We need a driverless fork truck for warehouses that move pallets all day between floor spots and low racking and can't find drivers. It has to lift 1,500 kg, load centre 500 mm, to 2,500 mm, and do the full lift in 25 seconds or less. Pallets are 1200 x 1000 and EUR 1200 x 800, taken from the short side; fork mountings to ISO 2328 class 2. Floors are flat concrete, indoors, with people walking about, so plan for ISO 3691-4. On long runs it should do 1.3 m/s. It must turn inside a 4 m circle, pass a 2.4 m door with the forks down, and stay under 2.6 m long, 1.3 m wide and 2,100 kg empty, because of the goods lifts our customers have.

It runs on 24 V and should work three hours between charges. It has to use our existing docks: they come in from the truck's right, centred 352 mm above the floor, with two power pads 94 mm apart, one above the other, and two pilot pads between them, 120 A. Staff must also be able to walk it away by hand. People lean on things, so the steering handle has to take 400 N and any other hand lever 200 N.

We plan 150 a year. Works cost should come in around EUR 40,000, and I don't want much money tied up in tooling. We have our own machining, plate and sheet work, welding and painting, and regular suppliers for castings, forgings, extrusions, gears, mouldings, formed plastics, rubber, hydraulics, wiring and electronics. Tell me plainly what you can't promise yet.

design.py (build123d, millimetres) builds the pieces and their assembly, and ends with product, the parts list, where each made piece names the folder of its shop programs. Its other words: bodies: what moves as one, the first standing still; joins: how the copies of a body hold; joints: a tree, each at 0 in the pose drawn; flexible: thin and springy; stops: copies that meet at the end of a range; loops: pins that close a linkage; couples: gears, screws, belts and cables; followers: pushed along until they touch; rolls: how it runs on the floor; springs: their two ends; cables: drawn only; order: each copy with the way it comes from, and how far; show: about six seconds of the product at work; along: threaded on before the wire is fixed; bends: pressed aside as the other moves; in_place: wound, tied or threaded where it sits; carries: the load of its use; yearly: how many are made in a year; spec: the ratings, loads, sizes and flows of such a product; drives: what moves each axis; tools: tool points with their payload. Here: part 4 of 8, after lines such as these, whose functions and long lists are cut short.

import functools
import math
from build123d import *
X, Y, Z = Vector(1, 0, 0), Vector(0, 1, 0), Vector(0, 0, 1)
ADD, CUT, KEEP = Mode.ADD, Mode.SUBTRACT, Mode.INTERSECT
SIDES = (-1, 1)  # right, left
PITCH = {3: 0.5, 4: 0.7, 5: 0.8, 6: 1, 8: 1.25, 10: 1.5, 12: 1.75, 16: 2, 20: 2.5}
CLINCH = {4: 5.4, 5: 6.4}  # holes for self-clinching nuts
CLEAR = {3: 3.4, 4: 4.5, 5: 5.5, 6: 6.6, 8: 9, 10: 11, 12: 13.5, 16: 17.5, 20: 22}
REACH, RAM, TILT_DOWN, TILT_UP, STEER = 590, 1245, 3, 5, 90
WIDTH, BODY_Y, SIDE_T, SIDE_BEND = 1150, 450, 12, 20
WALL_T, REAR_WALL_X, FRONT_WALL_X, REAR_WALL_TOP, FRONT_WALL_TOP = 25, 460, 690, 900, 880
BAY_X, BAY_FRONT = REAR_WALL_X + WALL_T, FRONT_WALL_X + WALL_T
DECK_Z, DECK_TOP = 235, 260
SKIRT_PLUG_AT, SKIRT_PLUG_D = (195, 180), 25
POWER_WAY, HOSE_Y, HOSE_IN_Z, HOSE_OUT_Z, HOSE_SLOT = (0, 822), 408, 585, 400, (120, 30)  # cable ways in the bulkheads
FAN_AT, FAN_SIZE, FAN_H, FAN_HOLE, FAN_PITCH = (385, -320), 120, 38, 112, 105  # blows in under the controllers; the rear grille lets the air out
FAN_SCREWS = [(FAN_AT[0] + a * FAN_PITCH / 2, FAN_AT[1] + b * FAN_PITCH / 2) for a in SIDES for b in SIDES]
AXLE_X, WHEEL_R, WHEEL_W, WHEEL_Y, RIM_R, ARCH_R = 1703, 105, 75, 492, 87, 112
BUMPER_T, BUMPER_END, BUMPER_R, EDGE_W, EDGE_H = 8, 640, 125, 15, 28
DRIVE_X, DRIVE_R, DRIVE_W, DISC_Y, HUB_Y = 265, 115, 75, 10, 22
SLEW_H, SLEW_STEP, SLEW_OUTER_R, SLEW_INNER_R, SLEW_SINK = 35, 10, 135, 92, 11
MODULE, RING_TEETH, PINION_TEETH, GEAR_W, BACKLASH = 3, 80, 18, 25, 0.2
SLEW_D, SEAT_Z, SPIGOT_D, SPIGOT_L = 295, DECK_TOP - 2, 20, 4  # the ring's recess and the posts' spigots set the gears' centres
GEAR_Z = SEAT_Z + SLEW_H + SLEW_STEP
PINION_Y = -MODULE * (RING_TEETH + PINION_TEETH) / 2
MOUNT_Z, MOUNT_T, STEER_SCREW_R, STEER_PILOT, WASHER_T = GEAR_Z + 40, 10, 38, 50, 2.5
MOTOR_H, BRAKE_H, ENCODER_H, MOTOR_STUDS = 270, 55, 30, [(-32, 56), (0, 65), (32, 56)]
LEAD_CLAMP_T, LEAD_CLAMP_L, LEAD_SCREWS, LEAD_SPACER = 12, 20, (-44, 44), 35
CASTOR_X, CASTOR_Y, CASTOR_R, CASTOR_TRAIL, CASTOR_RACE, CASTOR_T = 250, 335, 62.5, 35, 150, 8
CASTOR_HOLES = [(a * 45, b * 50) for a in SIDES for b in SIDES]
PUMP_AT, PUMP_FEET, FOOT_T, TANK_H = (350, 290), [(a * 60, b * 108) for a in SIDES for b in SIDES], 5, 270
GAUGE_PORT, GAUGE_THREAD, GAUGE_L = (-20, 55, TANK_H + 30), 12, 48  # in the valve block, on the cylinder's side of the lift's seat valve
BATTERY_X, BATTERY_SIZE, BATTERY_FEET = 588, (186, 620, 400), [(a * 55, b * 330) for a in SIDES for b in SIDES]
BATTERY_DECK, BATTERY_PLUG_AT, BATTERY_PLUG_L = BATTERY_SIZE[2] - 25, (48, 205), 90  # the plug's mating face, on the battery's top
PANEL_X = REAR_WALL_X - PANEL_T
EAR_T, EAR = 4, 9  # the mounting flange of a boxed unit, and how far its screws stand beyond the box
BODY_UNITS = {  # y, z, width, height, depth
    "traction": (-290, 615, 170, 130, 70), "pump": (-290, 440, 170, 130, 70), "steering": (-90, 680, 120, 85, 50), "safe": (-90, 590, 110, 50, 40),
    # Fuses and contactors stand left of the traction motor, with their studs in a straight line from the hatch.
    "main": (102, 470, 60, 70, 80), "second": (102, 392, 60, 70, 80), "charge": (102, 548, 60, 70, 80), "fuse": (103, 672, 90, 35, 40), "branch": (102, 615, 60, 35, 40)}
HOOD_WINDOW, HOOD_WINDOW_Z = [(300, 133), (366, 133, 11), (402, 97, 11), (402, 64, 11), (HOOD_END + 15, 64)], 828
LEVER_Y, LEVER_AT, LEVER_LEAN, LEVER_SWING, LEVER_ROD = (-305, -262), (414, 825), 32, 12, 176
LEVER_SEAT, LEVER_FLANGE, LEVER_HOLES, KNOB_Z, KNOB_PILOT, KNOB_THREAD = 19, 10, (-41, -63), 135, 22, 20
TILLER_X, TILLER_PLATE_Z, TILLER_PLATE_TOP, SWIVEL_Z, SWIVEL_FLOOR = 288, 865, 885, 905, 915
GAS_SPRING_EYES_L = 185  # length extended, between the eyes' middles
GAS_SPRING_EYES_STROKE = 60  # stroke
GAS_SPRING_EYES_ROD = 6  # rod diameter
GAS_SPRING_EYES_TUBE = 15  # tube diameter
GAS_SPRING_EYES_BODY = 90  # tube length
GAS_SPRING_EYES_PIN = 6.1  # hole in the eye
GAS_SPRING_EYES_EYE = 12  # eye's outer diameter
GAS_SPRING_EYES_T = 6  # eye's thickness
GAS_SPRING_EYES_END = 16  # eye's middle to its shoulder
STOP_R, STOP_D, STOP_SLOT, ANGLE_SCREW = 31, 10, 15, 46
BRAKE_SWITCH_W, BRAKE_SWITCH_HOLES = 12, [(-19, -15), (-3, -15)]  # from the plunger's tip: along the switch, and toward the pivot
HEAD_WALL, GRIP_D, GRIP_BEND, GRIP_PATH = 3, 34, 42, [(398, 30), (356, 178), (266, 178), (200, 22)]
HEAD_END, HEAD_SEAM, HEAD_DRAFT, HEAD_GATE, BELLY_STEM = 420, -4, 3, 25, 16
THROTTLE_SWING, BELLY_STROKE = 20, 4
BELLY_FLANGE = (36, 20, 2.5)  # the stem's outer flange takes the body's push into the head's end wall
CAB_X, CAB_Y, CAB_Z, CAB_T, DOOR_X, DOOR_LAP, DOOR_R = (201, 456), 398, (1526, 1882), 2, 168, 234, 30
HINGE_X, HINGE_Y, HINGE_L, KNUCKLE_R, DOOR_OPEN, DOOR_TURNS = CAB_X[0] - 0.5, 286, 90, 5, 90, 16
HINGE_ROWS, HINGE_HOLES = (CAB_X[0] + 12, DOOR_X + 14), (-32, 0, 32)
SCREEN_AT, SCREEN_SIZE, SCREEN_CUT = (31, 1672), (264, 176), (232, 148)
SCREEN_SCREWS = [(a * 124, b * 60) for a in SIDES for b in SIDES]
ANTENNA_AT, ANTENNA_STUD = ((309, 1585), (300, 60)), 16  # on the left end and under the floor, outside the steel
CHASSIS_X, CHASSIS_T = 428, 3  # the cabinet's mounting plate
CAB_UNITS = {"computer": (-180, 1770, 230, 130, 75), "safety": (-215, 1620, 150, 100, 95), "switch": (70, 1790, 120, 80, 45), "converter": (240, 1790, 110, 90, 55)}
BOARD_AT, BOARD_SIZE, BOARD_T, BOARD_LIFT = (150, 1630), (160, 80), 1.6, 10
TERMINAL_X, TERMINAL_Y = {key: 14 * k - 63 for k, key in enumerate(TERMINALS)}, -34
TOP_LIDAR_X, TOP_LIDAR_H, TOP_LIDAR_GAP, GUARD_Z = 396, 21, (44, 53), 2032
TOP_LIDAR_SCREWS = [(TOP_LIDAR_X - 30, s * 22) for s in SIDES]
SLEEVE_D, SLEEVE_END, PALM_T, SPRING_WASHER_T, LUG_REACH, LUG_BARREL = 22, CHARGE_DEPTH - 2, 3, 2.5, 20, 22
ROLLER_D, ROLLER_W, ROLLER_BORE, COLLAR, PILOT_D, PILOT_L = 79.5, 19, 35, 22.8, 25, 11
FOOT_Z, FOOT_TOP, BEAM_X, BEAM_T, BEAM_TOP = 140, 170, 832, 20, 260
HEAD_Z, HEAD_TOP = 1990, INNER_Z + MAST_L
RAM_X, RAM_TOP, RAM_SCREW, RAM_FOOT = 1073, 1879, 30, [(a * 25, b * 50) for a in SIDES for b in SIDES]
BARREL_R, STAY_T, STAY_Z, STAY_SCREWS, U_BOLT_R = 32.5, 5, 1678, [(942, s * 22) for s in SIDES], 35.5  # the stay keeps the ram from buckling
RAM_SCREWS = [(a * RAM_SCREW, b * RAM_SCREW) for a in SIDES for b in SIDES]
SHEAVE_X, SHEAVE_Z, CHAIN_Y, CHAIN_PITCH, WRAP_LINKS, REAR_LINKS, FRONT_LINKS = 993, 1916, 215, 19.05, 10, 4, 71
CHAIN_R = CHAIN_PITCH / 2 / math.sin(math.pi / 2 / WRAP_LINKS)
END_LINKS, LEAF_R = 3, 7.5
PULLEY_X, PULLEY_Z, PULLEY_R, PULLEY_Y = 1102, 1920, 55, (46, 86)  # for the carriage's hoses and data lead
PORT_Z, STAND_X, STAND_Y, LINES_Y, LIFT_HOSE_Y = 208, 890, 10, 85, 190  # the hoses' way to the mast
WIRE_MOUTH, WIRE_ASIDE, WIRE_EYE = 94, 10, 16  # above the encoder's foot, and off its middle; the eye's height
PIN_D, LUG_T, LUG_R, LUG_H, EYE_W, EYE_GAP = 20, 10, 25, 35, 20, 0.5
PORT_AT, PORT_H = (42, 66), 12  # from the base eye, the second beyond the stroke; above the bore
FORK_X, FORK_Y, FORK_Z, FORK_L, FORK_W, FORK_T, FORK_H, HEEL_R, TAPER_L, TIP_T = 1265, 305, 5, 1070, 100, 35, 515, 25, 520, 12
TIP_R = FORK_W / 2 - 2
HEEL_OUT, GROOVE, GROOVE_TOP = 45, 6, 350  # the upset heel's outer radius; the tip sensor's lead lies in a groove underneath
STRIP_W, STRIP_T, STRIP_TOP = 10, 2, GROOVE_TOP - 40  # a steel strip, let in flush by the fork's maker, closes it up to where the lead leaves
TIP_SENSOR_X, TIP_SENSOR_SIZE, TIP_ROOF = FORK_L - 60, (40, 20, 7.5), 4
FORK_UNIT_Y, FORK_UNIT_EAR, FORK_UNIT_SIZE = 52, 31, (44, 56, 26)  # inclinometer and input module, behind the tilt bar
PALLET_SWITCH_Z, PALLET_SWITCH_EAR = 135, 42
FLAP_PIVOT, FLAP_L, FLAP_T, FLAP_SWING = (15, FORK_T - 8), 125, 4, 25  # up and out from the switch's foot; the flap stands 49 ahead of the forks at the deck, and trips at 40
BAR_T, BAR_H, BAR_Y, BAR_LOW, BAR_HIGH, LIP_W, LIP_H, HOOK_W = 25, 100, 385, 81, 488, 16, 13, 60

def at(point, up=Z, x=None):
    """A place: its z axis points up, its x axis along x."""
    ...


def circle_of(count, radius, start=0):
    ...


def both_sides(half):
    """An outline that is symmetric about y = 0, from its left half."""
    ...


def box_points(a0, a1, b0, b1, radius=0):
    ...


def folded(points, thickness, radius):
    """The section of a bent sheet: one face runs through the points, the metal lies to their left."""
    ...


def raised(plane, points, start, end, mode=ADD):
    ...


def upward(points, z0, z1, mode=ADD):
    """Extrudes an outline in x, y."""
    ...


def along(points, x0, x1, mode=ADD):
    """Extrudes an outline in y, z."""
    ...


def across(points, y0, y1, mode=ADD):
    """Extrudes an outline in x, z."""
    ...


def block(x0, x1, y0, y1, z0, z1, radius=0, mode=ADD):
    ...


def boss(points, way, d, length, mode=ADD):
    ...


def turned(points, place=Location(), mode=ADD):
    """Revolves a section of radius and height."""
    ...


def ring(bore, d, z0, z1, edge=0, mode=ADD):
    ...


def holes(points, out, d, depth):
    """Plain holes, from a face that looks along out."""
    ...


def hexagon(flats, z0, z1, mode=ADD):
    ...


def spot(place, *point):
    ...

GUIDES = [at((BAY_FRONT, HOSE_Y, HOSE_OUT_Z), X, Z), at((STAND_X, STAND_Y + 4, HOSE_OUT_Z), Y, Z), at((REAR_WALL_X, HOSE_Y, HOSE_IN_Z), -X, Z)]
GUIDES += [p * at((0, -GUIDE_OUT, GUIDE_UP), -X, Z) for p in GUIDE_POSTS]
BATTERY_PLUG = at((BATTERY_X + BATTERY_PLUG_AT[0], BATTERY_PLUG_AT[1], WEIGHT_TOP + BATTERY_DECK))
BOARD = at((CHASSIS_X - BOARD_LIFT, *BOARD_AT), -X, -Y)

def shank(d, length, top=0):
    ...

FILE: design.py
@functools.cache
def make_button_screw(d, length):
    head, height, key = {4: (7.6, 2.2, 2.5), 5: (9.5, 2.75, 3), 6: (10.5, 3.3, 4), 8: (14, 4.4, 5)}[d]
    with BuildPart() as part:
        turned([*shank(d, length), (head / 2, 0), (head / 2, 0.15 * height), (0.4 * head, 0.6 * height), (0.25 * head, height), (0, height)])
        hexagon(key, 0.35 * height, height, CUT)
    return part.part


@functools.cache
def make_sunk_screw(d, length):
    with BuildPart() as part:
        turned([*shank(d, length, -0.62 * d), (1.12 * d, 0), (0, 0)])
        hexagon({4: 2.5, 6: 4, 10: 6, 12: 8}[d], -0.4 * d, 0, CUT)
    return part.part


def make_slotted_screw(d, length):
    head = 1.08 * d
    with BuildPart() as part:
        turned([*shank(d, length, -0.62 * d), (head, head - 1.12 * d), (head, 0), (0, 0)])
        block(-head, head, -d / 8, d / 8, -d / 4, 0, mode=CUT)
    return part.part


def make_cable_lug(angled):
    """The palm lies on z = 0; the barrel runs on along x, or stands up from it."""
    with BuildPart() as part:
        block(-10, LUG_REACH + 5 * angled, -10, 10, 0, PALM_T, 4)
        boss([(LUG_REACH, 0, 0) if angled else (LUG_REACH - 5, 0, 5)], Z if angled else X, 10, LUG_BARREL)
        holes([(0, 0, PALM_T)], Z, 10.5, PALM_T)
    return part.part


def make_tapping_screw():
    with BuildPart() as part:
        turned([(0, -16), (0.4, -16), (2.1, -12.6), (2.1, 0), (4, 0), (4, 2), (2.6, 3.5), (0, 3.5)])
        hexagon(3, 1.2, 3.5, CUT)
    return part.part


@functools.cache
def make_hex_bolt(d, length):
    flats, height = {12: (18, 7.5), 16: (24, 10)}[d]
    with BuildPart() as part:
        turned([*shank(d, length), (0, 0)])
        hexagon(flats, 0, height)
    return part.part


def make_shoulder_screw(length):
    with BuildPart() as part:
        turned([*shank(10, 16, -3), (4, -3), (4, 0), (6, 0), (6, length), (9, length), (9, length + 8), (0, length + 8)])
        hexagon(6, length + 3, length + 8, CUT)
    return part.part


def make_set_screw(d, length):
    with BuildPart() as part:
        turned([*shank(d, length), (0, 0)])
        hexagon(d / 2, -d / 2, 0, CUT)
    return part.part


@functools.cache
def make_nut(d, flats, height):
    with BuildPart() as part:
        hexagon(flats, 0, height)
        ring(0, d, 0, height, mode=CUT)
    return part.part


@functools.cache
def make_ring(bore, d, width, edge=0):
    with BuildPart() as part:
        ring(bore, d, 0, width, edge)
    return part.part


@functools.cache
def make_bearing(bore, d, width, outer):
    """One ring of a sealed bearing; the outer one carries the balls and seals."""
    split_d = bore + 0.32 * (d - bore)
    with BuildPart() as part:
        if outer:
            turned([(split_d / 2 + 0.05, 0.5), (d / 2 - 4, 0.5), (d / 2 - 4, 0), (d / 2, 0, 0.9), (d / 2, width, 0.9), (d / 2 - 4, width), (d / 2 - 4, width - 0.5), (split_d / 2 + 0.05, width - 0.5)])
        else:
            ring(bore, split_d, 0, width)
    return part.part


def make_roller(d, width):
    with BuildPart() as part:
        turned([(ROLLER_BORE / 2, 0), (24, 0), (24, 0.5), (d / 2, 0.5, 1), (d / 2, width - 1.5), (d / 2 - 1.5, width), (ROLLER_BORE / 2, width)])
    return part.part


def make_circlip(bore, d, width):
    with BuildPart() as part:
        ring(bore, d, 0, width)
        block(0, d, -2, 2, 0, width, mode=CUT)
    return part.part


def make_lock_nut():
    with BuildPart() as part:  # KM6
        ring(30, 45, 0, 9, 0.8)
        with PolarLocations(22.5, 4):
            Box(4, 5, 30, mode=CUT)
    return part.part


def make_clinch_nut(d):
    body = {4: 7.9, 5: 8.7}[d]
    with BuildPart() as part:
        turned([(d / 2, -0.9), (CLINCH[d] / 2, -0.9), (CLINCH[d] / 2, 0), (body / 2, 0), (body / 2, 2), (d / 2, 2)])
    return part.part


def make_nylon_nut():
    with BuildPart() as part:
        hexagon(10, 0, 5.2)
        ring(0, 9.4, 5.2, 7)
        ring(0, 6, 0, 7, mode=CUT)
    return part.part


def make_u_bolt():
    with BuildPart() as part:
        with BuildLine() as rod:
            Line((-48, -U_BOLT_R), (0, -U_BOLT_R))
            CenterArc((0, 0), U_BOLT_R, -90, 180)
            Line((0, U_BOLT_R), (-48, U_BOLT_R))
        with BuildSketch(Plane((-48, -U_BOLT_R, 0), z_dir=X)) as wire:
            Circle(3)
        sweep(wire.sketch, rod.line)
    return part.part


def make_standoff():
    with BuildPart() as part:
        hexagon(5.5, 0, BOARD_LIFT)
        ring(0, 3, -6, 0)
        holes([(0, 0, BOARD_LIFT)], Z, 3, 7)
    return part.part


def make_flanged_bush():
    with BuildPart() as part:
        turned([(10, -19.5), (11.5, -19.5), (11.5, 0), (15, 0), (15, 1.5), (10, 1.5)])
    return part.part


def make_tyre():
    with BuildPart() as part:
        turned([(RIM_R + 0.03, 0), (WHEEL_R, 0, 4), (WHEEL_R, WHEEL_W, 4), (RIM_R + 0.03, WHEEL_W)])
    return part.part


def make_touch_strip():
    with BuildPart() as part:
        upward(folded([(BUMPER_END, WIDTH / 2), (0, WIDTH / 2), (0, -WIDTH / 2), (BUMPER_END, -WIDTH / 2)], EDGE_W, BUMPER_R), -EDGE_H, 0)
        chamfer([e for f in part.faces().filter_by(Plane.XY) for e in f.edges() if e.length > EDGE_W + 1 and e.center().X < BUMPER_END - 1 and (abs(e.center().Y) > WIDTH / 2 - 1 or e.center().X < 1 or e.length > 210 and e.geom_type == GeomType.CIRCLE)], 5)
    return part.part

def make_slewing_outer():
    with BuildPart() as part:
        ring(228, SLEW_D, 0, SLEW_H, 0.5)
        spots = [(x, y, SLEW_H) for x, y in circle_of(8, SLEW_OUTER_R, 22.5)]
        holes(spots, Z, CLEAR[10], SLEW_H)
        holes(spots, Z, 17.5, SLEW_SINK)
    return part.part


def make_slewing_inner():
    with BuildPart() as part:
        ring(160, 227.9, 0, SLEW_H + SLEW_STEP, 1)
        holes([(x, y, SLEW_H + SLEW_STEP) for x, y in circle_of(8, SLEW_INNER_R, 22.5)], Z, CLEAR[10], SLEW_H + SLEW_STEP)
    return part.part


def make_drive_gearbox():
    with BuildPart() as part:
        ring(0, 212, DECK_Z + 1, SEAT_Z, 2)
        ring(0, 159.9, SEAT_Z, GEAR_Z + GEAR_W)
        along([(44, DRIVE_R), (112, DRIVE_R), (112, 190, 40), (90, DECK_Z + 4), (44, DECK_Z + 4)], -48, 48)
        boss([(0, 44, DRIVE_R)], Y, 150, 56)
        boss([(0, 100, DRIVE_R)], Y, 110, 16)
        boss([(0, HUB_Y + 14, DRIVE_R)], Y, 90, 10)
        holes([(0, HUB_Y + 14, DRIVE_R)], -Y, 45.1, 66)
        holes([(x, y, SEAT_Z) for x, y in circle_of(8, SLEW_INNER_R, 22.5)], Z, 10, 21)
    return part.part


def make_drive_hub():
    with BuildPart() as part:
        turned([(0, -11), (24.95, -11), (24.95, 0), (55, 0), (55, 13.9), (22.5, 13.9), (22.5, 79.9), (0, 79.9)])
        holes([(x, y, 0) for x, y in circle_of(5, 40)], -Z, 12, 13.9)
    return part.part


def make_drive_wheel():
    half = DRIVE_W / 2
    with BuildPart() as part:
        turned([(25, DISC_Y), (80, DISC_Y), (85, -half), (DRIVE_R, -half, 5), (DRIVE_R, half, 5), (85, half), (80, HUB_Y), (25, HUB_Y)])
        holes([(x, y, HUB_Y) for x, y in circle_of(5, 40)], Z, CLEAR[12], HUB_Y - DISC_Y)
    return part.part


def make_traction_motor():
    with BuildPart() as part:
        turned([(0, 0), (76, 0), (76, 25), (70, 30), (70, MOTOR_H - 45), (76, MOTOR_H - 40), (76, MOTOR_H, 5), (0, MOTOR_H)])
        with Locations((0, 0, MOTOR_H / 2 - 7)):
            with PolarLocations(72, 20):
                Box(8, 4, MOTOR_H - 80)
        boss([(x, y, MOTOR_H) for x, y in MOTOR_STUDS], Z, 12, 14)
    return part.part


def make_traction_brake():
    with BuildPart() as part:
        turned([(0, 0), (54, 0), (54, 8), (46, 8), (46, 14), (54, 14), (54, BRAKE_H, 4), (0, BRAKE_H)])
        holes([(x, 0, BRAKE_H) for x in LEAD_SCREWS], Z, 5, 10)
    return part.part


def make_steering_motor():
    with BuildPart() as part:  # planetary reducer, servo motor and encoder
        turned([(10.05, -4), (STEER_PILOT / 2, -4), (STEER_PILOT / 2, 0), (45, 0), (45, 16), (40, 16), (40, 95), (0, 95), (0, 40), (10.05, 40)])
        block(-40, 40, -40, 40, 95, 215, 10)
        ring(0, 62, 215, 250, 3)
        holes([(x, y, 0) for x, y in circle_of(4, STEER_SCREW_R, 45)], -Z, 6, 14)
    return part.part


def make_steering_shaft():
    foot, shoulder = GEAR_Z + 0.3 - MOUNT_Z - MOUNT_T, GEAR_Z + GEAR_W - MOUNT_Z - MOUNT_T
    with BuildPart() as part:  # with its key
        turned([(0, foot), (9.97, foot), (9.97, shoulder), (13, shoulder), (13, -4.1), (10, -4.1), (10, 39.9), (0, 39.9)])
        block(0, 12.5, -2.96, 2.96, foot + 1, shoulder - 1)
        holes([(0, 0, foot)], -Z, 6, 18)
    return part.part


def make_castor_housing():
    with BuildPart() as part:  # holds the spring pack
        block(-60, 60, -64, 64, DECK_Z - CASTOR_T, DECK_Z, 10)
        ring(0, 90, CASTOR_RACE + 0.1, DECK_Z - CASTOR_T, 2)
        holes([(0, 0, CASTOR_RACE)], -Z, 40.1, 60)
        holes([(x, y, DECK_Z) for x, y in CASTOR_HOLES], Z, CLEAR[10], CASTOR_T)
    return part.part


def make_castor_fork():
    with BuildPart() as part:
        ring(0, 88, 134, CASTOR_RACE, 1)
        ring(0, 40, CASTOR_RACE, CASTOR_RACE + 59)
        for s in SIDES:
            across([(-28, 136), (28, 136), (22 - CASTOR_TRAIL, CASTOR_R - 18, 14), (-20 - CASTOR_TRAIL, CASTOR_R - 18, 14)], s * 25.2, s * 33)
        boss([(-CASTOR_TRAIL, -35, CASTOR_R)], Y, 20, 70)
    return part.part


def make_castor_wheel():
    with BuildPart() as part:
        turned([(10.05, -25), (24, -25), (26, -12), (44, -12), (46, -25), (CASTOR_R, -25, 5), (CASTOR_R, 25, 5), (46, 25), (44, 12), (26, 12), (24, 25), (10.05, 25)])
    return part.part


def make_power_unit():
    """Tank, valve block with the gear pump and five solenoids, and pump motor."""
    with BuildPart() as part:
        block(-75, 75, -120, 120, 0, FOOT_T, 8)
        block(-50, 50, -90, 90, FOOT_T, 12, 10)
        block(-90, 90, -95, 95, 12, TANK_H, 20)
        boss([(-62, -68, TANK_H)], Z, 36, 22)
        block(-40, 88, -50, 55, TANK_H, TANK_H + 60, 3)
        boss([(-40, y, TANK_H + 30) for y in (-32, 2, 36)], -X, 32, 60)
        boss([(x, -50, TANK_H + 30) for x in (-15, 20)], -Y, 32, 55)
        turned([(0, 0), (58, 0), (58, 15), (56, 15), (56, 150), (59, 150), (59, 180, 12), (0, 180)], Pos(25, 0, TANK_H + 60))
        boss([(-25, y, TANK_H + 180) for y in (-18, 18)], -X, 12, 20)
        holes([(x, y, FOOT_T) for x, y in PUMP_FEET], Z, CLEAR[8], FOOT_T)
        holes([GAUGE_PORT], Y, 14, GAUGE_THREAD + 3)
    return part.part


def make_pressure_sensor():
    with BuildPart() as part:
        turned([*shank(14, GAUGE_THREAD), (10, 0), (10, GAUGE_L - 12, 1), (6, GAUGE_L - 12), (6, GAUGE_L), (0, GAUGE_L)])
        hexagon(22, 0, 9)
    return part.part


def make_battery():
    (d, w, h), (x, y) = BATTERY_SIZE, BATTERY_PLUG_AT
    with BuildPart() as part:
        block(-d / 2, d / 2, -w / 2, w / 2, 0, BATTERY_DECK, 6)
        block(2 - d / 2, d / 2 - 2, 2 - w / 2, -60, BATTERY_DECK, h, 6)
        block(-75, 75, -w / 2 - 36, w / 2 + 36, 0, FOOT_T, 6)
        block(x - 42, x + 42, y, y + 80, BATTERY_DECK, BATTERY_DECK + 54, 4)  # socket
        block(x - 34.1, x + 34.1, y, y + 40, BATTERY_DECK + 11.9, BATTERY_DECK + 46.1, mode=CUT)
        for s in SIDES:  # lifting eyes
            along([(s * 250, BATTERY_DECK), (s * 306, BATTERY_DECK), (s * 306, h + 45, 20), (s * 250, h + 45, 20)], -4, 4)
            holes([(4, s * 278, h + 20)], X, 30, 8)
        holes([(a, b, FOOT_T) for a, b in BATTERY_FEET], Z, CLEAR[10], FOOT_T)
    return part.part


def make_battery_plug():
    """Lies under the lift-off lid; pulled by its handle, it parts both poles."""
    with BuildPart() as part:
        block(-42, 42, -BATTERY_PLUG_L, 0, 8, 50, 4)
        block(-34, 34, 0, 39, 12, 46)
        across([(-40, 50), (40, 50), (40, 82, 8), (-40, 82, 8)], -55, -40)
        across(box_points(-32, 32, 50, 74), -55, -40, CUT)
    return part.part


def make_boxed_unit(width, height, depth, fins=0, studs=0):
    """A controller, contactor or computer on its mounting flange, with its plug below."""
    with BuildPart() as part:
        block(-width / 2 - EAR - 7, width / 2 + EAR + 7, -height / 2, height / 2, 0, EAR_T, 3)
        block(-width / 2, width / 2, -height / 2, height / 2, EAR_T, depth - 12, 5)
        block(-width / 4, width / 4, -height / 2 + 3, -height / 2 + 17, depth - 12, depth - 2, 2)
        if fins:
            with Locations((0, 12, depth - 6)):
                with GridLocations(width / (fins + 1), 1, fins, 1):
                    Box(3, height - 32, 12)
        if studs:
            boss([(width / studs * (k - (studs - 1) / 2), height / 2 - 9, depth - 12) for k in range(studs)], Z, 12, 12)
        holes([(s * (width / 2 + EAR), 0, EAR_T) for s in SIDES], Z, CLEAR[5], EAR_T)
    return part.part


def make_draw_wire():
    with BuildPart() as part:
        block(-54, 54, -30, 30, 0, EAR_T, 3)
        along(box_points(-40, 40, EAR_T, WIRE_MOUTH - 10, 14), -18, 18)
        boss([(18, 0, 42)], X, 46, 18)
        boss([(0, -WIRE_ASIDE, WIRE_MOUTH - 10)], Z, 12, 10)
        holes([(s * 45, 0, EAR_T) for s in SIDES], Z, CLEAR[5], EAR_T)
    return part.part


def make_limit_switch():
    with BuildPart() as part:
        block(-20, 20, -11, 11, 0, 18, 2)
        block(20, 40, -10, 10, 1, 20, 2)
        boss([(32, 0, 20)], Z, 18, 10)
        boss([(-20, 0, 9)], -X, 12, 18)
        holes([(32, 0, 30)], Z, 2, 8)
        holes([(s * 12, 0, 18) for s in SIDES], Z, CLEAR[4], 18)
    return part.part


def make_switch_lever(*path):
    """The lever or spring rod of a limit switch, from its head."""
    with BuildPart() as part:
        with BuildLine() as rod:
            FilletPolyline((32, 0, 22), (32, 0, 37), *path, radius=3)
        with BuildSketch(Plane(rod.line @ 0, z_dir=rod.line % 0)) as wire:
            Circle(1)
        sweep(wire.sketch, rod.line)
    return part.part


def make_grommet(length, width, wall):
    """Lines a hole or slot; its lip snaps out behind the wall."""
    with BuildPart() as part:
        for grow, z0, z1, mode in ((5, 0, 1.5, ADD), (0, -wall, 0, ADD), (1.6, -wall - 1.5, -wall, ADD), (-3, -wall - 1.5, 1.5, CUT)):
            with BuildSketch(Plane.XY.offset(z0)) as shape:
                if length > width:
                    SlotOverall(length + grow, width + grow)
                else:
                    Circle((width + grow) / 2)
            extrude(shape.sketch, z1 - z0, mode=mode)
    return part.part


def make_skirt_plug():
    r = SKIRT_PLUG_D / 2
    with BuildPart() as part:
        turned([(0, -4), (4, -4), (4, 1.5), (r + 1, 1.5), (r + 2.5, 0), (r, 0), (r, -SIDE_T), (r + 0.8, -SIDE_T), (r - 0.5, -SIDE_T - 1.5), (0, -SIDE_T - 1.5)])
    return part.part


def make_camera():
    with BuildPart() as part:
        block(-62, 62, -18, 18, 0, EAR_T, 3)
        block(-46, 46, -18, 18, EAR_T, 28, 8)
        boss([(s * 28, 0, 28) for s in SIDES], Z, 18, 2)
        holes([(s * 54, 0, EAR_T) for s in SIDES], Z, CLEAR[5], EAR_T)
    return part.part


def underside(x):
    """The height of the fork blade's tapered underside."""
    return (FORK_T - TIP_T) * (x - FORK_L + TAPER_L) / TAPER_L


def duct(depth, top):
    """What lies within this depth of the fork's back, heel and underside, as far as the sensor's pocket."""
    end = TIP_SENSOR_X - 2
    return [(-FORK_T, top), (-FORK_T, 0, HEEL_OUT), (FORK_L - TAPER_L, 0), (end, underside(end)), (end, underside(end) + depth), (FORK_L - TAPER_L, depth),
            (depth - FORK_T, depth, HEEL_OUT - depth), (depth - FORK_T, top)]


def make_fork_strip():
    with BuildPart() as part:
        across(duct(STRIP_T, STRIP_TOP), -STRIP_W / 2, STRIP_W / 2)
    return part.part


def make_fork():
    """A forged fork arm to ISO 2328 class 2 with its hooks. It slides on the bars: 560 over the forks for a EUR pallet, 710 as drawn."""
    pocket_x, half = TIP_SENSOR_X - 2, TIP_SENSOR_SIZE[1] / 2 + 1
    with BuildPart() as part:
        across([(-FORK_T, 0, HEEL_OUT), (FORK_L - TAPER_L, 0), (FORK_L, FORK_T - TIP_T), (FORK_L, FORK_T), (0, FORK_T, HEEL_R), (0, FORK_H), (-FORK_T, FORK_H)], -FORK_W / 2, FORK_W / 2)
        upward(both_sides([(-FORK_T, FORK_W / 2), (FORK_L, FORK_W / 2, TIP_R)]), 0, FORK_H, KEEP)
        across(duct(STRIP_T + GROOVE, GROOVE_TOP), -GROOVE / 2, GROOVE / 2, CUT)
        across(duct(STRIP_T, STRIP_TOP), -STRIP_W / 2, STRIP_W / 2, CUT)
        block(pocket_x, FORK_L, -half, half, 0, FORK_T - TIP_ROOF, mode=CUT)
        for lip, way, height in ((BAR_HIGH, 1, 30), (BAR_LOW - 1, -1, 16)):
            hook = [(0, 0), (0, height), (-20, height), (-36, height - 14), (-36, 1 - LIP_H), (-LIP_W - 0.5, 1 - LIP_H), (-LIP_W - 0.5, 0)]
            across([(x - FORK_T, lip - FORK_Z + way * z) for x, z in hook], -HOOK_W / 2, HOOK_W / 2)
        turned([(0, 0), (6, 0), (6, 2), (9, 2), (9, 5), (0, 5)], Pos(-FORK_T - 10, 0, BAR_HIGH - FORK_Z + 30))  # head of the latch pin
        holes([(-FORK_T - 9, 0, BAR_LOW - 1 - FORK_Z)], Z, 10, 16)  # its set screw draws the fork down on the upper lip, and is reached with the forks raised
    return part.part


def make_tip_sensor():
    length, width, height = TIP_SENSOR_SIZE
    with BuildPart() as part:  # looks ahead through the pocket under the tip
        block(0, length, -width / 2, width / 2, -height, 0, 2)
        boss([(length, s * 5, -height / 2) for s in SIDES], X, 5, 1)
    return part.part


def make_fork_unit():
    length, width, depth = FORK_UNIT_SIZE
    with BuildPart() as part:
        block(-FORK_UNIT_EAR - 7, FORK_UNIT_EAR + 7, -12, 12, 0, EAR_T, 3)
        block(-length / 2, length / 2, -width / 2, width / 2, 0, depth, 3)
        holes([(s * FORK_UNIT_EAR, 0, EAR_T) for s in SIDES], Z, CLEAR[5], EAR_T)
    return part.part


def make_pallet_switch():
    (up, out), face = FLAP_PIVOT, FORK_T - FLAP_T - 0.1
    with BuildPart() as part:
        block(-PALLET_SWITCH_EAR - 8, PALLET_SWITCH_EAR + 8, -20, 20, 0, EAR_T, 3)
        block(-32, 32, -25, 25, 0, face, 4)
        block(-15.1, 15.1, up - 9, 25, out - 9, face, mode=CUT)
        boss([(-16, up, out)], X, 6, 32)
        holes([(s * PALLET_SWITCH_EAR, 0, EAR_T) for s in SIDES], Z, CLEAR[5], EAR_T)
    return part.part


def make_pallet_flap():
    """About its hinge. It hangs down to the blades' top; a deck that lies on them, against the forks' heels, turns it 11 degrees."""
    face = FORK_T - FLAP_PIVOT[1]
    with BuildPart() as part:
        block(-32, 32, -FLAP_L, -0.8, face - FLAP_T, face, 4)
        boss([(-15, 0, 0)], X, 2 * face, 30)
        holes([(15, 0, 0)], X, 6.1, 30)
    return part.part


def make_fan():
    with BuildPart() as part:  # its guard covers the rotor
        block(-FAN_SIZE / 2, FAN_SIZE / 2, -FAN_SIZE / 2, FAN_SIZE / 2, 0, FAN_H, 6)
        ring(44, FAN_HOLE, 0, FAN_H - 3, mode=CUT)
        for bore in range(44, FAN_HOLE - 10, 14):
            ring(bore, bore + 10, FAN_H - 3, FAN_H, mode=CUT)
        for a, b in ((FAN_HOLE / 2, 2), (2, FAN_HOLE / 2)):
            block(-a, a, -b, b, FAN_H - 3, FAN_H)
        holes([(x - FAN_AT[0], y - FAN_AT[1], FAN_H) for x, y in FAN_SCREWS], Z, CLEAR[4], FAN_H)
    return part.part


def make_bonding_nut():
    with BuildPart() as part:
        ring(4, 18, 0, 1.2)
        hexagon(7, 1.2, 4.4)
        ring(0, 4, 0, 4.4, mode=CUT)
    return part.part


def make_wire_eye():
    with BuildPart() as part:
        turned([*shank(5, 9), (5, 0), (5, 3), (0, 3)])
        boss([(0, -1.5, WIRE_EYE - 7)], Y, 14, 3)
        holes([(0, 1.5, WIRE_EYE - 7)], Y, 8, 3)
    return part.part


def make_hinge_leaf(k):
    """About the hinge's axis: the case's leaf (0) has the outer knuckles and the pin, the door's (1) the friction knuckle."""
    way, row, middle = 1 - 2 * k, HINGE_ROWS[k] - HINGE_X, 20
    with BuildPart() as part:
        block(way * (KNUCKLE_R + 0.5), row + way * 8, -HINGE_L / 2, HINGE_L / 2, -CAB_T - 3, -CAB_T)
        for y0, y1 in [(0.1 - middle, middle - 0.1)] if k else [(-HINGE_L / 2, -middle), (middle, HINGE_L / 2)]:
            boss([(0, y0, 0)], Y, 2 * KNUCKLE_R, y1 - y0)
            block(way * 1, way * (KNUCKLE_R + 1), y0, y1, -CAB_T - 3, -CAB_T)
        for s in SIDES * k:  # these lugs land on the roof with the door open
            block(-3, 0, s * 8, s * 19, 3, KNUCKLE_R + 6)
        boss([(0, -middle, 0)], Y, 5 + 0.06 * k, 2 * middle, CUT if k else ADD)
        holes([(row, y, -CAB_T) for y in HINGE_HOLES], Z, 5, 3)
    return part.part


def eye(x, d, width, bore):
    boss([(x, -width / 2, 0)], Y, d, width)
    holes([(x, width / 2, 0)], Y, bore, width)


@functools.cache
def make_barrel(bore, rod, stroke, ports):
    """Along x from the base eye."""
    r = bore / 2
    with BuildPart() as part:
        turned([(0, 28), (r + 5, 28), (r + 5, stroke + 82), (rod / 2 + 0.05, stroke + 82), (rod / 2 + 0.05, stroke + 59), (r, stroke + 59), (r, 34), (0, 34)], at((0, 0, 0), X))
        boss([X * x + Vector(ports) * (r + 1) for x in (PORT_AT[0], stroke + PORT_AT[1])], ports, 18, PORT_H - 1)
        block(12, 29, -EYE_W / 2, EYE_W / 2, -15, 15)
        eye(0, 40, EYE_W, PIN_D + 0.05)
    return part.part


@functools.cache
def make_piston_rod(bore, rod, length, out):
    with BuildPart() as part:
        turned([(0, 34 + out), (bore / 2 - 0.05, 34 + out), (bore / 2 - 0.05, 59 + out), (rod / 2, 59 + out), (rod / 2, length - 27), (9.5, length - 27), (9.5, length - 12), (0, length - 12)], at((0, 0, 0), X))
        eye(length, 40, EYE_W, PIN_D + 0.05)
    return part.part


def make_lift_barrel():
    top = RAM_TOP - FOOT_TOP
    with BuildPart() as part:
        block(-38, 38, -62, 62, 0, 15, 8)
        turned([(0, 15), (BARREL_R, 15), (BARREL_R, top - 2), (BARREL_R - 2, top), (17.55, top), (17.55, 100 + RAM), (27.5, 100 + RAM), (27.5, 60), (0, 60)])
        boss([(0, 28, PORT_Z - FOOT_TOP)], Y, 26, 30)  # port with the burst valve
        holes([(x, y, 15) for x, y in RAM_FOOT], Z, CLEAR[10], 15)
    return part.part


def make_lift_ram():
    top = HEAD_Z - FOOT_TOP
    with BuildPart() as part:
        turned([(0, 60), (27.45, 60), (27.45, 100), (17.5, 100), (17.5, top - 12), (0, top - 12)])
        block(-40, 40, -40, 40, top - 12, top, 8)
        holes([(x, y, top) for x, y in RAM_SCREWS], Z, CLEAR[8], 12)
    return part.part


def make_chain_end():
    """The last links of a leaf chain, from its anchor up. The run between the two ends is among the cables"""
    with BuildPart() as part:
        for k in range(END_LINKS):
            with BuildSketch(Plane.XZ) as leaf:
                with Locations((0, k * CHAIN_PITCH), (0, (k + 1) * CHAIN_PITCH)):
                    Circle(LEAF_R)
                with Locations((0, (k + 0.5) * CHAIN_PITCH)):
                    Rectangle(10, CHAIN_PITCH)
            for y, thickness in ((5.8, 11.6),) if k % 2 else ((-6, 4.8), (10.8, 4.8)):
                extrude(Pos(0, y, 0) * leaf.sketch, thickness, dir=-Y)
        boss([(0, -12.5, k * CHAIN_PITCH) for k in range(END_LINKS + 1)], Y, 6, 25)
    return part.part


def make_chain_anchor():
    with BuildPart() as part:
        turned([(0, -220), (7, -220), (8, -219), (8, -36), (12, -32), (12, -10), (0, -10)])
        across([(-9, -12), (9, -12), (9, 8, 8), (-9, 8, 8)], -5.8, 5.8)
        holes([(0, 5.8, 0)], Y, 6.1, 11.6)
    return part.part


def gas_spring_eyes_helper(x, way):
    with BuildPart() as eye:  # a flat eye at x, its neck pointing along way
        Cylinder(GAS_SPRING_EYES_EYE / 2, GAS_SPRING_EYES_T)
        with Locations((way * (GAS_SPRING_EYES_END - 3) / 2, 0, 0)):
            Box(GAS_SPRING_EYES_END - 3, 0.8 * GAS_SPRING_EYES_EYE, GAS_SPRING_EYES_T)
        with Locations(Location((way * (GAS_SPRING_EYES_END - 1.5), 0, 0), (0, 90, 0))):
            Cylinder(0.45 * GAS_SPRING_EYES_EYE, 3)  # the round shoulder
        Cylinder(GAS_SPRING_EYES_PIN / 2, GAS_SPRING_EYES_T, mode=Mode.SUBTRACT)
    return eye.part.moved(Location((x, 0, 0)))


def make_gas_spring_eyes_tube():
    with BuildPart() as tube:
        with Locations(Location((GAS_SPRING_EYES_END, 0, 0), (0, 90, 0))):
            Cylinder(GAS_SPRING_EYES_TUBE / 2, GAS_SPRING_EYES_BODY, align=(Align.CENTER, Align.CENTER, Align.MIN))
        fillet(tube.faces().sort_by(Axis.X)[0].edges(), 0.2 * GAS_SPRING_EYES_TUBE)
        fillet(tube.faces().sort_by(Axis.X)[-1].edges(), 0.1 * GAS_SPRING_EYES_TUBE)
        with Locations(Location((GAS_SPRING_EYES_END + GAS_SPRING_EYES_BODY - 0.6 * GAS_SPRING_EYES_TUBE, 0, 0), (0, 90, 0))):
            Torus(GAS_SPRING_EYES_TUBE / 2 + 0.6, 1.2, mode=Mode.SUBTRACT)  # the groove rolled in to hold the rod's guide
        with Locations(Location((GAS_SPRING_EYES_END + GAS_SPRING_EYES_BODY, 0, 0), (0, 90, 0))):
            Cylinder(GAS_SPRING_EYES_ROD / 2 + 0.1, GAS_SPRING_EYES_BODY - 6, align=(Align.CENTER, Align.CENTER, Align.MAX), mode=Mode.SUBTRACT)
        add(gas_spring_eyes_helper(0, 1))
    return tube.part


def make_gas_spring_eyes_rod():
    with BuildPart() as rod:
        with Locations(Location((GAS_SPRING_EYES_L - GAS_SPRING_EYES_END, 0, 0), (0, 90, 0))):
            Cylinder(GAS_SPRING_EYES_ROD / 2, GAS_SPRING_EYES_L - 2 * GAS_SPRING_EYES_END - 8 - GAS_SPRING_EYES_STROKE, align=(Align.CENTER, Align.CENTER, Align.MAX))  # its inner end stops short of the tube's end when pushed in
        add(gas_spring_eyes_helper(GAS_SPRING_EYES_L, -1))
    return rod.part


def make_angle_sensor():
    with BuildPart() as part:
        ring(32, 58, -16, 0, 1)
        block(-ANGLE_SCREW - 7, ANGLE_SCREW + 7, -8, 8, -3, 0, 4)
        ring(0, 32, -3, 0, mode=CUT)
        holes([(s * ANGLE_SCREW, 0, 0) for s in SIDES], Z, CLEAR[4], 3)
    return part.part


def make_lever_sensor():
    wall = REAR_WALL_X - LEVER_AT[0]
    with BuildPart() as part:
        across([(-22, -30), (wall - LEVER_FLANGE, -30), (wall - LEVER_FLANGE, -74), (wall, -74), (wall, 14), (-22, 14, 8)], -18, 18)
        across([(-30, -22), (24, -22), (24, 20), (-30, 20)], -10.1, 10.1, CUT)
        boss([(0, -18, 0)], Y, 8, 36)
        holes([(wall, 0, z) for z in LEVER_HOLES], X, CLEAR[8], LEVER_FLANGE)
    return part.part


def make_lever_hub():
    with BuildPart() as part:
        block(-10, 10, -10, 10, 0, 32)
        eye(0, 24, 20, 8.1)
        holes([(0, 0, 32)], Z, 10.05, 32 - LEVER_SEAT)
        holes([(0, 0, LEVER_SEAT)], Z, 8, LEVER_SEAT - 4.5)
    return part.part


def make_dash_panel():
    with BuildPart() as part:
        block(-74, 74, -50, 50, 0, 8, 10)
        turned([(0, 8), (33, 8), (31, 12), (28, 12), (28, 10), (0, 10)], Pos(12, 8, 0))
        boss([(-35, -25, 8)], Z, 22, 8)
        block(-37, -33, -36, -14, 16, 34, 1.5)
        holes([(s * 62, 25, 0) for s in SIDES], -Z, 4, 8)
    return part.part


def make_head_key():
    with BuildPart() as part:
        block(-14, 14, -13, 13, 0, 8, 4)
        fillet(part.edges().group_by(Axis.Z)[-1], 2)
        ring(0, 12, -12, 0)
    return part.part


def make_throttle_body():
    with BuildPart() as part:  # holds the Hall sensor and the centring spring
        turned([(0, -22), (4, -22), (4, -12.5), (12, -12.5), (12, -0.1), (3.05, -0.1), (3.05, -10), (0, -10)])
    return part.part


def make_butterfly():
    with BuildPart() as part:
        turned([(0, -9.9), (3, -9.9), (3, 0), (13, 0), (13, 16, 3), (0, 16)])
        upward([(-32, -4, 3), (0, -8), (32, -4, 3), (32, 4, 3), (0, 8), (-32, 4, 3)], 2, 22)
    return part.part


def make_brake_switch():
    """Seen from the tip of its plunger, pressed in."""
    with BuildPart() as part:
        block(-24, 5, -BRAKE_SWITCH_W / 2, BRAKE_SWITCH_W / 2, -21, -5)
        holes([(0, 0, -5)], Z, 4.1, 8)
        holes([(x, BRAKE_SWITCH_W / 2, z) for x, z in BRAKE_SWITCH_HOLES], Y, 4, BRAKE_SWITCH_W)
    return part.part


def make_switch_plunger():
    with BuildPart() as part:
        turned([(0, -12), (2, -12), (2, 0, 1.9), (0, 0)])
    return part.part


def make_belly_stem():
    """The shells close on its hexagon, between its collar and its flange."""
    width, height, thickness = BELLY_FLANGE
    with BuildPart() as part:  # holds the contacts and the return spring
        along(circle_of(6, BELLY_STEM / math.sqrt(3)), -14, 0.1)
        boss([(-HEAD_WALL - 0.7, 0, 0)], -X, 23, 2)
        along(box_points(-width / 2, width / 2, -height / 2, height / 2, 3), 0, thickness)
        holes([(thickness, 0, 0)], X, 10.1, thickness + BELLY_STROKE + 8.1)
    return part.part


def make_belly_switch():
    face, (width, height, thickness) = Pos(14, 0, -HEAD_SEAM) * Rot(0, 20, 0), BELLY_FLANGE
    with BuildPart() as part:
        with BuildSketch(Plane(face).offset(-42)) as plan:
            with BuildLine():
                Polyline((8, -42), (-40, -42), (-40, 42), (8, 42))
                ThreePointArc((8, 42), (30, 0), (8, -42))
            make_face()
        extrude(plan.sketch, 88)
        block(BELLY_STROKE + 0.1, 80, -50, 50, -60, 51, mode=KEEP)
        along(box_points(-width / 2 - 0.3, width / 2 + 0.3, -height / 2 - 0.3, height / 2 + 0.3, 3), 0, BELLY_STROKE + thickness + 0.1, CUT)
        boss([(-8, 0, 0)], X, 10, BELLY_STROKE + thickness + 9)
        with Locations(*[face * Pos(30, 0, z) for z in (-22, 2, 26)]):
            Box(8, 60, 6, mode=CUT)
    return part.part


def panel_device(face):
    """A device for a 22 mm hole: its threaded neck and its face."""
    turned([(0, -38), (9, -38), (9, -16), (11, -16), (11, 0), *face])


def make_selector():
    with BuildPart() as part:
        panel_device([(15, 0), (15, 8), (12, 11), (0, 11)])
        block(-15, 15, -3.5, 3.5, 10, 24, 2)
    return part.part


def make_push_button():
    with BuildPart() as part:
        panel_device([(15, 0), (15, 11, 2), (11.5, 11), (11.5, 15, 1), (0, 15)])
    return part.part


def make_socket():
    with BuildPart() as part:
        panel_device([(12, 0), (12, 4), (6, 4), (6, -8), (0, -8)])
        block(-16, 16, -13, 13, 0, 2, 3)
        ring(0, 12, 0, 2, mode=CUT)
    return part.part


def make_key_switch():
    with BuildPart() as part:
        panel_device([(15, 0), (15, 9), (11, 14), (0, 14)])
        across([(-4, 13), (4, 13), (4, 22), (11, 26, 3), (11, 44, 6), (-11, 44, 6), (-11, 26, 3), (-4, 22)], -1.2, 1.2)
    return part.part


def make_stop_button():
    with BuildPart() as part:
        panel_device([(15, 0), (15, 10), (11, 10), (11, 18), (20, 20), (20, 31, 6), (0, 31)])
    return part.part


def make_service_plug():
    with BuildPart() as part:
        panel_device([(12, 0), (12, 16, 1), (3, 16), (3, 13), (0, 13)])
        block(-16, 16, -16, 16, 0, 3, 3)
    return part.part


def make_antenna():
    with BuildPart() as part:
        turned([*shank(ANTENNA_STUD, 12), (25, 0), (24, 18, 7), (0, 18)])
    return part.part


def make_tower_base():
    with BuildPart() as part:
        turned([(0, -16), (11, -16), (11, 0), (40, 0), (40, 6, 2), (29, 7), (29, 12), (27, 13), (27, 22), (25, 24), (25, 46), (0, 46)])
        for z in (16, 27):
            ring(48, 60, z, z + 1.5, mode=CUT)
    return part.part


def make_tower_lens():
    with BuildPart() as part:
        turned([(0, 46), (26, 46), (26, 84, 4), (20, 84), (20, 83), (0, 83)])
        for z in (52, 59):
            ring(50, 60, z, z + 1.5, mode=CUT)
    return part.part


def make_touch_screen():
    (w, h), (cw, ch) = SCREEN_SIZE, SCREEN_CUT
    with BuildPart() as part:
        block(-w / 2, w / 2, -h / 2, h / 2, 0, 7, 4)
        chamfer(part.edges().group_by(Axis.Z)[-1], 1.5)
        block(1 - cw / 2, cw / 2 - 1, 1 - ch / 2, ch / 2 - 1, -38, 0, 3)
        block(-110, 110, -66, 66, 5, 7, mode=CUT)
        holes([(x, y, 0) for x, y in SCREEN_SCREWS], -Z, 4, 5.5)
    return part.part


def make_screen_glass():
    with BuildPart() as part:
        block(-108.5, 108.5, -64.5, 64.5, 5, 6.5)
    return part.part


def make_speaker():
    with BuildPart() as part:
        block(-41, 41, -41, 41, 0, 13, 3)
        with Locations((0, 0, 13)):
            for k in range(-3, 4):
                with Locations((0, k * 9.5)):
                    Box(2 * math.sqrt(36 ** 2 - (k * 9.5) ** 2), 5.5, 6, mode=CUT)
        holes([(s * 34, s * 34, 0) for s in SIDES], -Z, 4, 9)
    return part.part


LAMP_HEAD = Pos(0, 0, 34) * Rot(0, 42, 0)


def make_lamp():
    with BuildPart() as part:
        ring(0, 10, -12, 0)
        along(folded([(-30, 40), (-30, 0), (30, 0), (30, 40)], 3, 1), -17, 17)
        raised(Plane(LAMP_HEAD), box_points(-19, 19, -27.5, 27.5, 6), -22, 32)
    return part.part


def make_lamp_lens():
    with BuildPart() as part:
        raised(Plane(LAMP_HEAD), box_points(-16, 16, -25, 25, 5), 32, 34)
    return part.part


def make_corner_lidar():
    with BuildPart() as part:
        block(-25, 25, -25, 25, -58, 0, 7)
        holes([(0, s * 16, 0) for s in SIDES], Z, 4, 9)
    return part.part


def make_lidar_optic():
    with BuildPart() as part:
        turned([(0, -98), (21, -98, 3), (23, -58), (0, -58)])
    return part.part


def make_top_lidar():
    with BuildPart() as part:
        turned([(0, 0), (41, 0), (43, TOP_LIDAR_H - 3), (49, TOP_LIDAR_H - 3), (49, TOP_LIDAR_H), (34, TOP_LIDAR_H), (34, TOP_LIDAR_H - 1), (0, TOP_LIDAR_H - 1)])
        holes([(x - TOP_LIDAR_X, y, 0) for x, y in TOP_LIDAR_SCREWS], -Z, 4, 9)
    return part.part


# ---------------------------------------------------------------- assembly

def copies(piece, places):
    return [place * piece for place in places]


def run(name, first, last):
    return [f"{name}-{k}" for k in range(first, last + 1)]


def thread(male, d, start, end, pitch=None):
    return {"male": male, "d": d, "pitch": pitch or PITCH[d], "from": start, "to": end}


def joined(how, one, others):
    return [[one[0], other, how] for other in others]


def paired(how, firsts, seconds):
    return [[a, b, how] for a, b in zip(firsts, seconds)]


def hinge(name, on, moves, point, axis, **more):
    return {"name": name, "type": "hinge", "on": on, "moves": moves, "at": point, "axis": axis, **more}


def slide(*words, **more):
    return {**hinge(*words, **more), "type": "slide"}


def put(what, way=None, travel=0):
    return {"put": what, "from": way.normalized(), "travel": travel} if way else {"put": what}

def guide_steps(k):
    """The two halves of a hose guide, and its four screws."""
    way = Plane(GUIDES[k]).z_dir
    return [put([f"Hose guide-{2 * k + 1}"], way, 15), put([f"Hose guide-{2 * k + 2}"], way, 15), put(run("Hose guide screw", 4 * k + 1, 4 * k + 4), way, 20)]


def lifted(stroke):
    """The ram's stroke, with the turn that the chains give their sheaves and the hoses their pulley."""
    return {"lift": stroke, **{name: -math.degrees(stroke / r) for name, r in (("right sheave", CHAIN_R), ("left sheave", CHAIN_R), ("hose pulley", PULLEY_R))}}


# ---------------------------------------------------------------- cables and hoses

RED, BLACK, GREY, STEEL = "red rubber", "black rubber", "grey rubber", "#5c5c5c paint"
BEND = 3.2  # radius, in diameters
STUD_COUNT = {"traction": 5, "pump": 4, "steering": 3, "main": 2, "second": 2, "charge": 2, "fuse": 2, "branch": 2, "switch": 2}
UNIT = Vector(*PUMP_AT, DECK_TOP + TANK_H)  # foot of the valve block
MOTOR_TOP = Vector(DRIVE_X, 0, GEAR_Z + GEAR_W + MOTOR_H)
STEERING_MOTOR = Vector(DRIVE_X, PINION_Y, MOUNT_Z + MOUNT_T)
PLUG_POLES = [(spot(BATTERY_PLUG, s * 18, -BATTERY_PLUG_L, 29), -Y) for s in SIDES]  # plus, minus
BULB = (45, 66)  # the lines' turn round the carrier's elbow: beyond it, and to the right of each arm
DOOR_RUN = 150  # the door's leads run so far along its hinge line
LOOP_OUT, LOOP_X, LOOP_SAG = 60, 165, 90  # the motor leads' slack: the shortest has 420 between the clamps, and needs 370 at full lock


def corners_of(d, way):
    """A way lists terminals (point, outward direction), corners, and the name of the body that carries what follows."""
    body, spots = "frame", []
    for item in way:
        if isinstance(item, str):
            body = item
        elif isinstance(item, tuple) and len(item) == 2:
            pair = [Vector(item[0]), Vector(item[0]) + item[1] * (BEND * d + 1)]
            spots += [(body, p) for p in (pair[::-1] if spots else pair)]
        else:
            spots.append((body, Vector(item)))
    return spots


def lead(d, finish, *way):
    spots, through = corners_of(d, way), []
    heads = [(b - a).normalized() for (_, a), (_, b) in zip(spots, spots[1:])]
    for (body, p), a, b in zip(spots, heads[:1] + heads, heads + heads[-1:]):
        cut = BEND * d * (a - b).length / (a + b).length
        through += [[body, p - a * cut, a], [body, p + b * cut, b]] if cut > 0.5 else [[body, p, a]]
    return {"d": d, "finish": finish, "through": through}


def plug(key, pin=0, row=0):
    face, (y, z, _, height, depth) = (PANEL_X, BODY_UNITS[key]) if key in BODY_UNITS else (CHASSIS_X, CAB_UNITS[key])
    return (face - depth + 2, y + 10 * pin, z - height / 2 + 10 + 3.5 * row), -X


def pole(key, k, way=-X):
    """A terminal stud; the cable leaves its tip, or its side."""
    face, (y, z, width, height, depth) = (PANEL_X, BODY_UNITS[key]) if key in BODY_UNITS else (CHASSIS_X, CAB_UNITS[key])
    tip = Vector(face - depth, y + width / STUD_COUNT[key] * (k - (STUD_COUNT[key] - 1) / 2), z + height / 2 - 9)
    return (tip if way.X else tip + X * 3 + way * 6), way


def terminal(key, pin=0):
    return spot(BOARD, TERMINAL_X[key] + 2.54 * pin, TERMINAL_Y, BOARD_T + 2), -X


def behind(place, depth, x=0):
    return spot(place, x, 0, -depth), -Plane(place).z_dir


def over_sill(y):
    """From under the tiller's spindle, round the angle sensor and in at the hood's notch."""
    z = TILLER_PLATE_Z - 10
    return [(TILLER_X, y, 834), (TILLER_X + 22, y, z), (HOOD_WINDOW[1][0], y, z)]


def past_bulkhead(y):
    """From the battery bay into the drive compartment."""
    return [(BAY_X + 30, y, POWER_WAY[1]), (REAR_WALL_X - 30, y, POWER_WAY[1])]
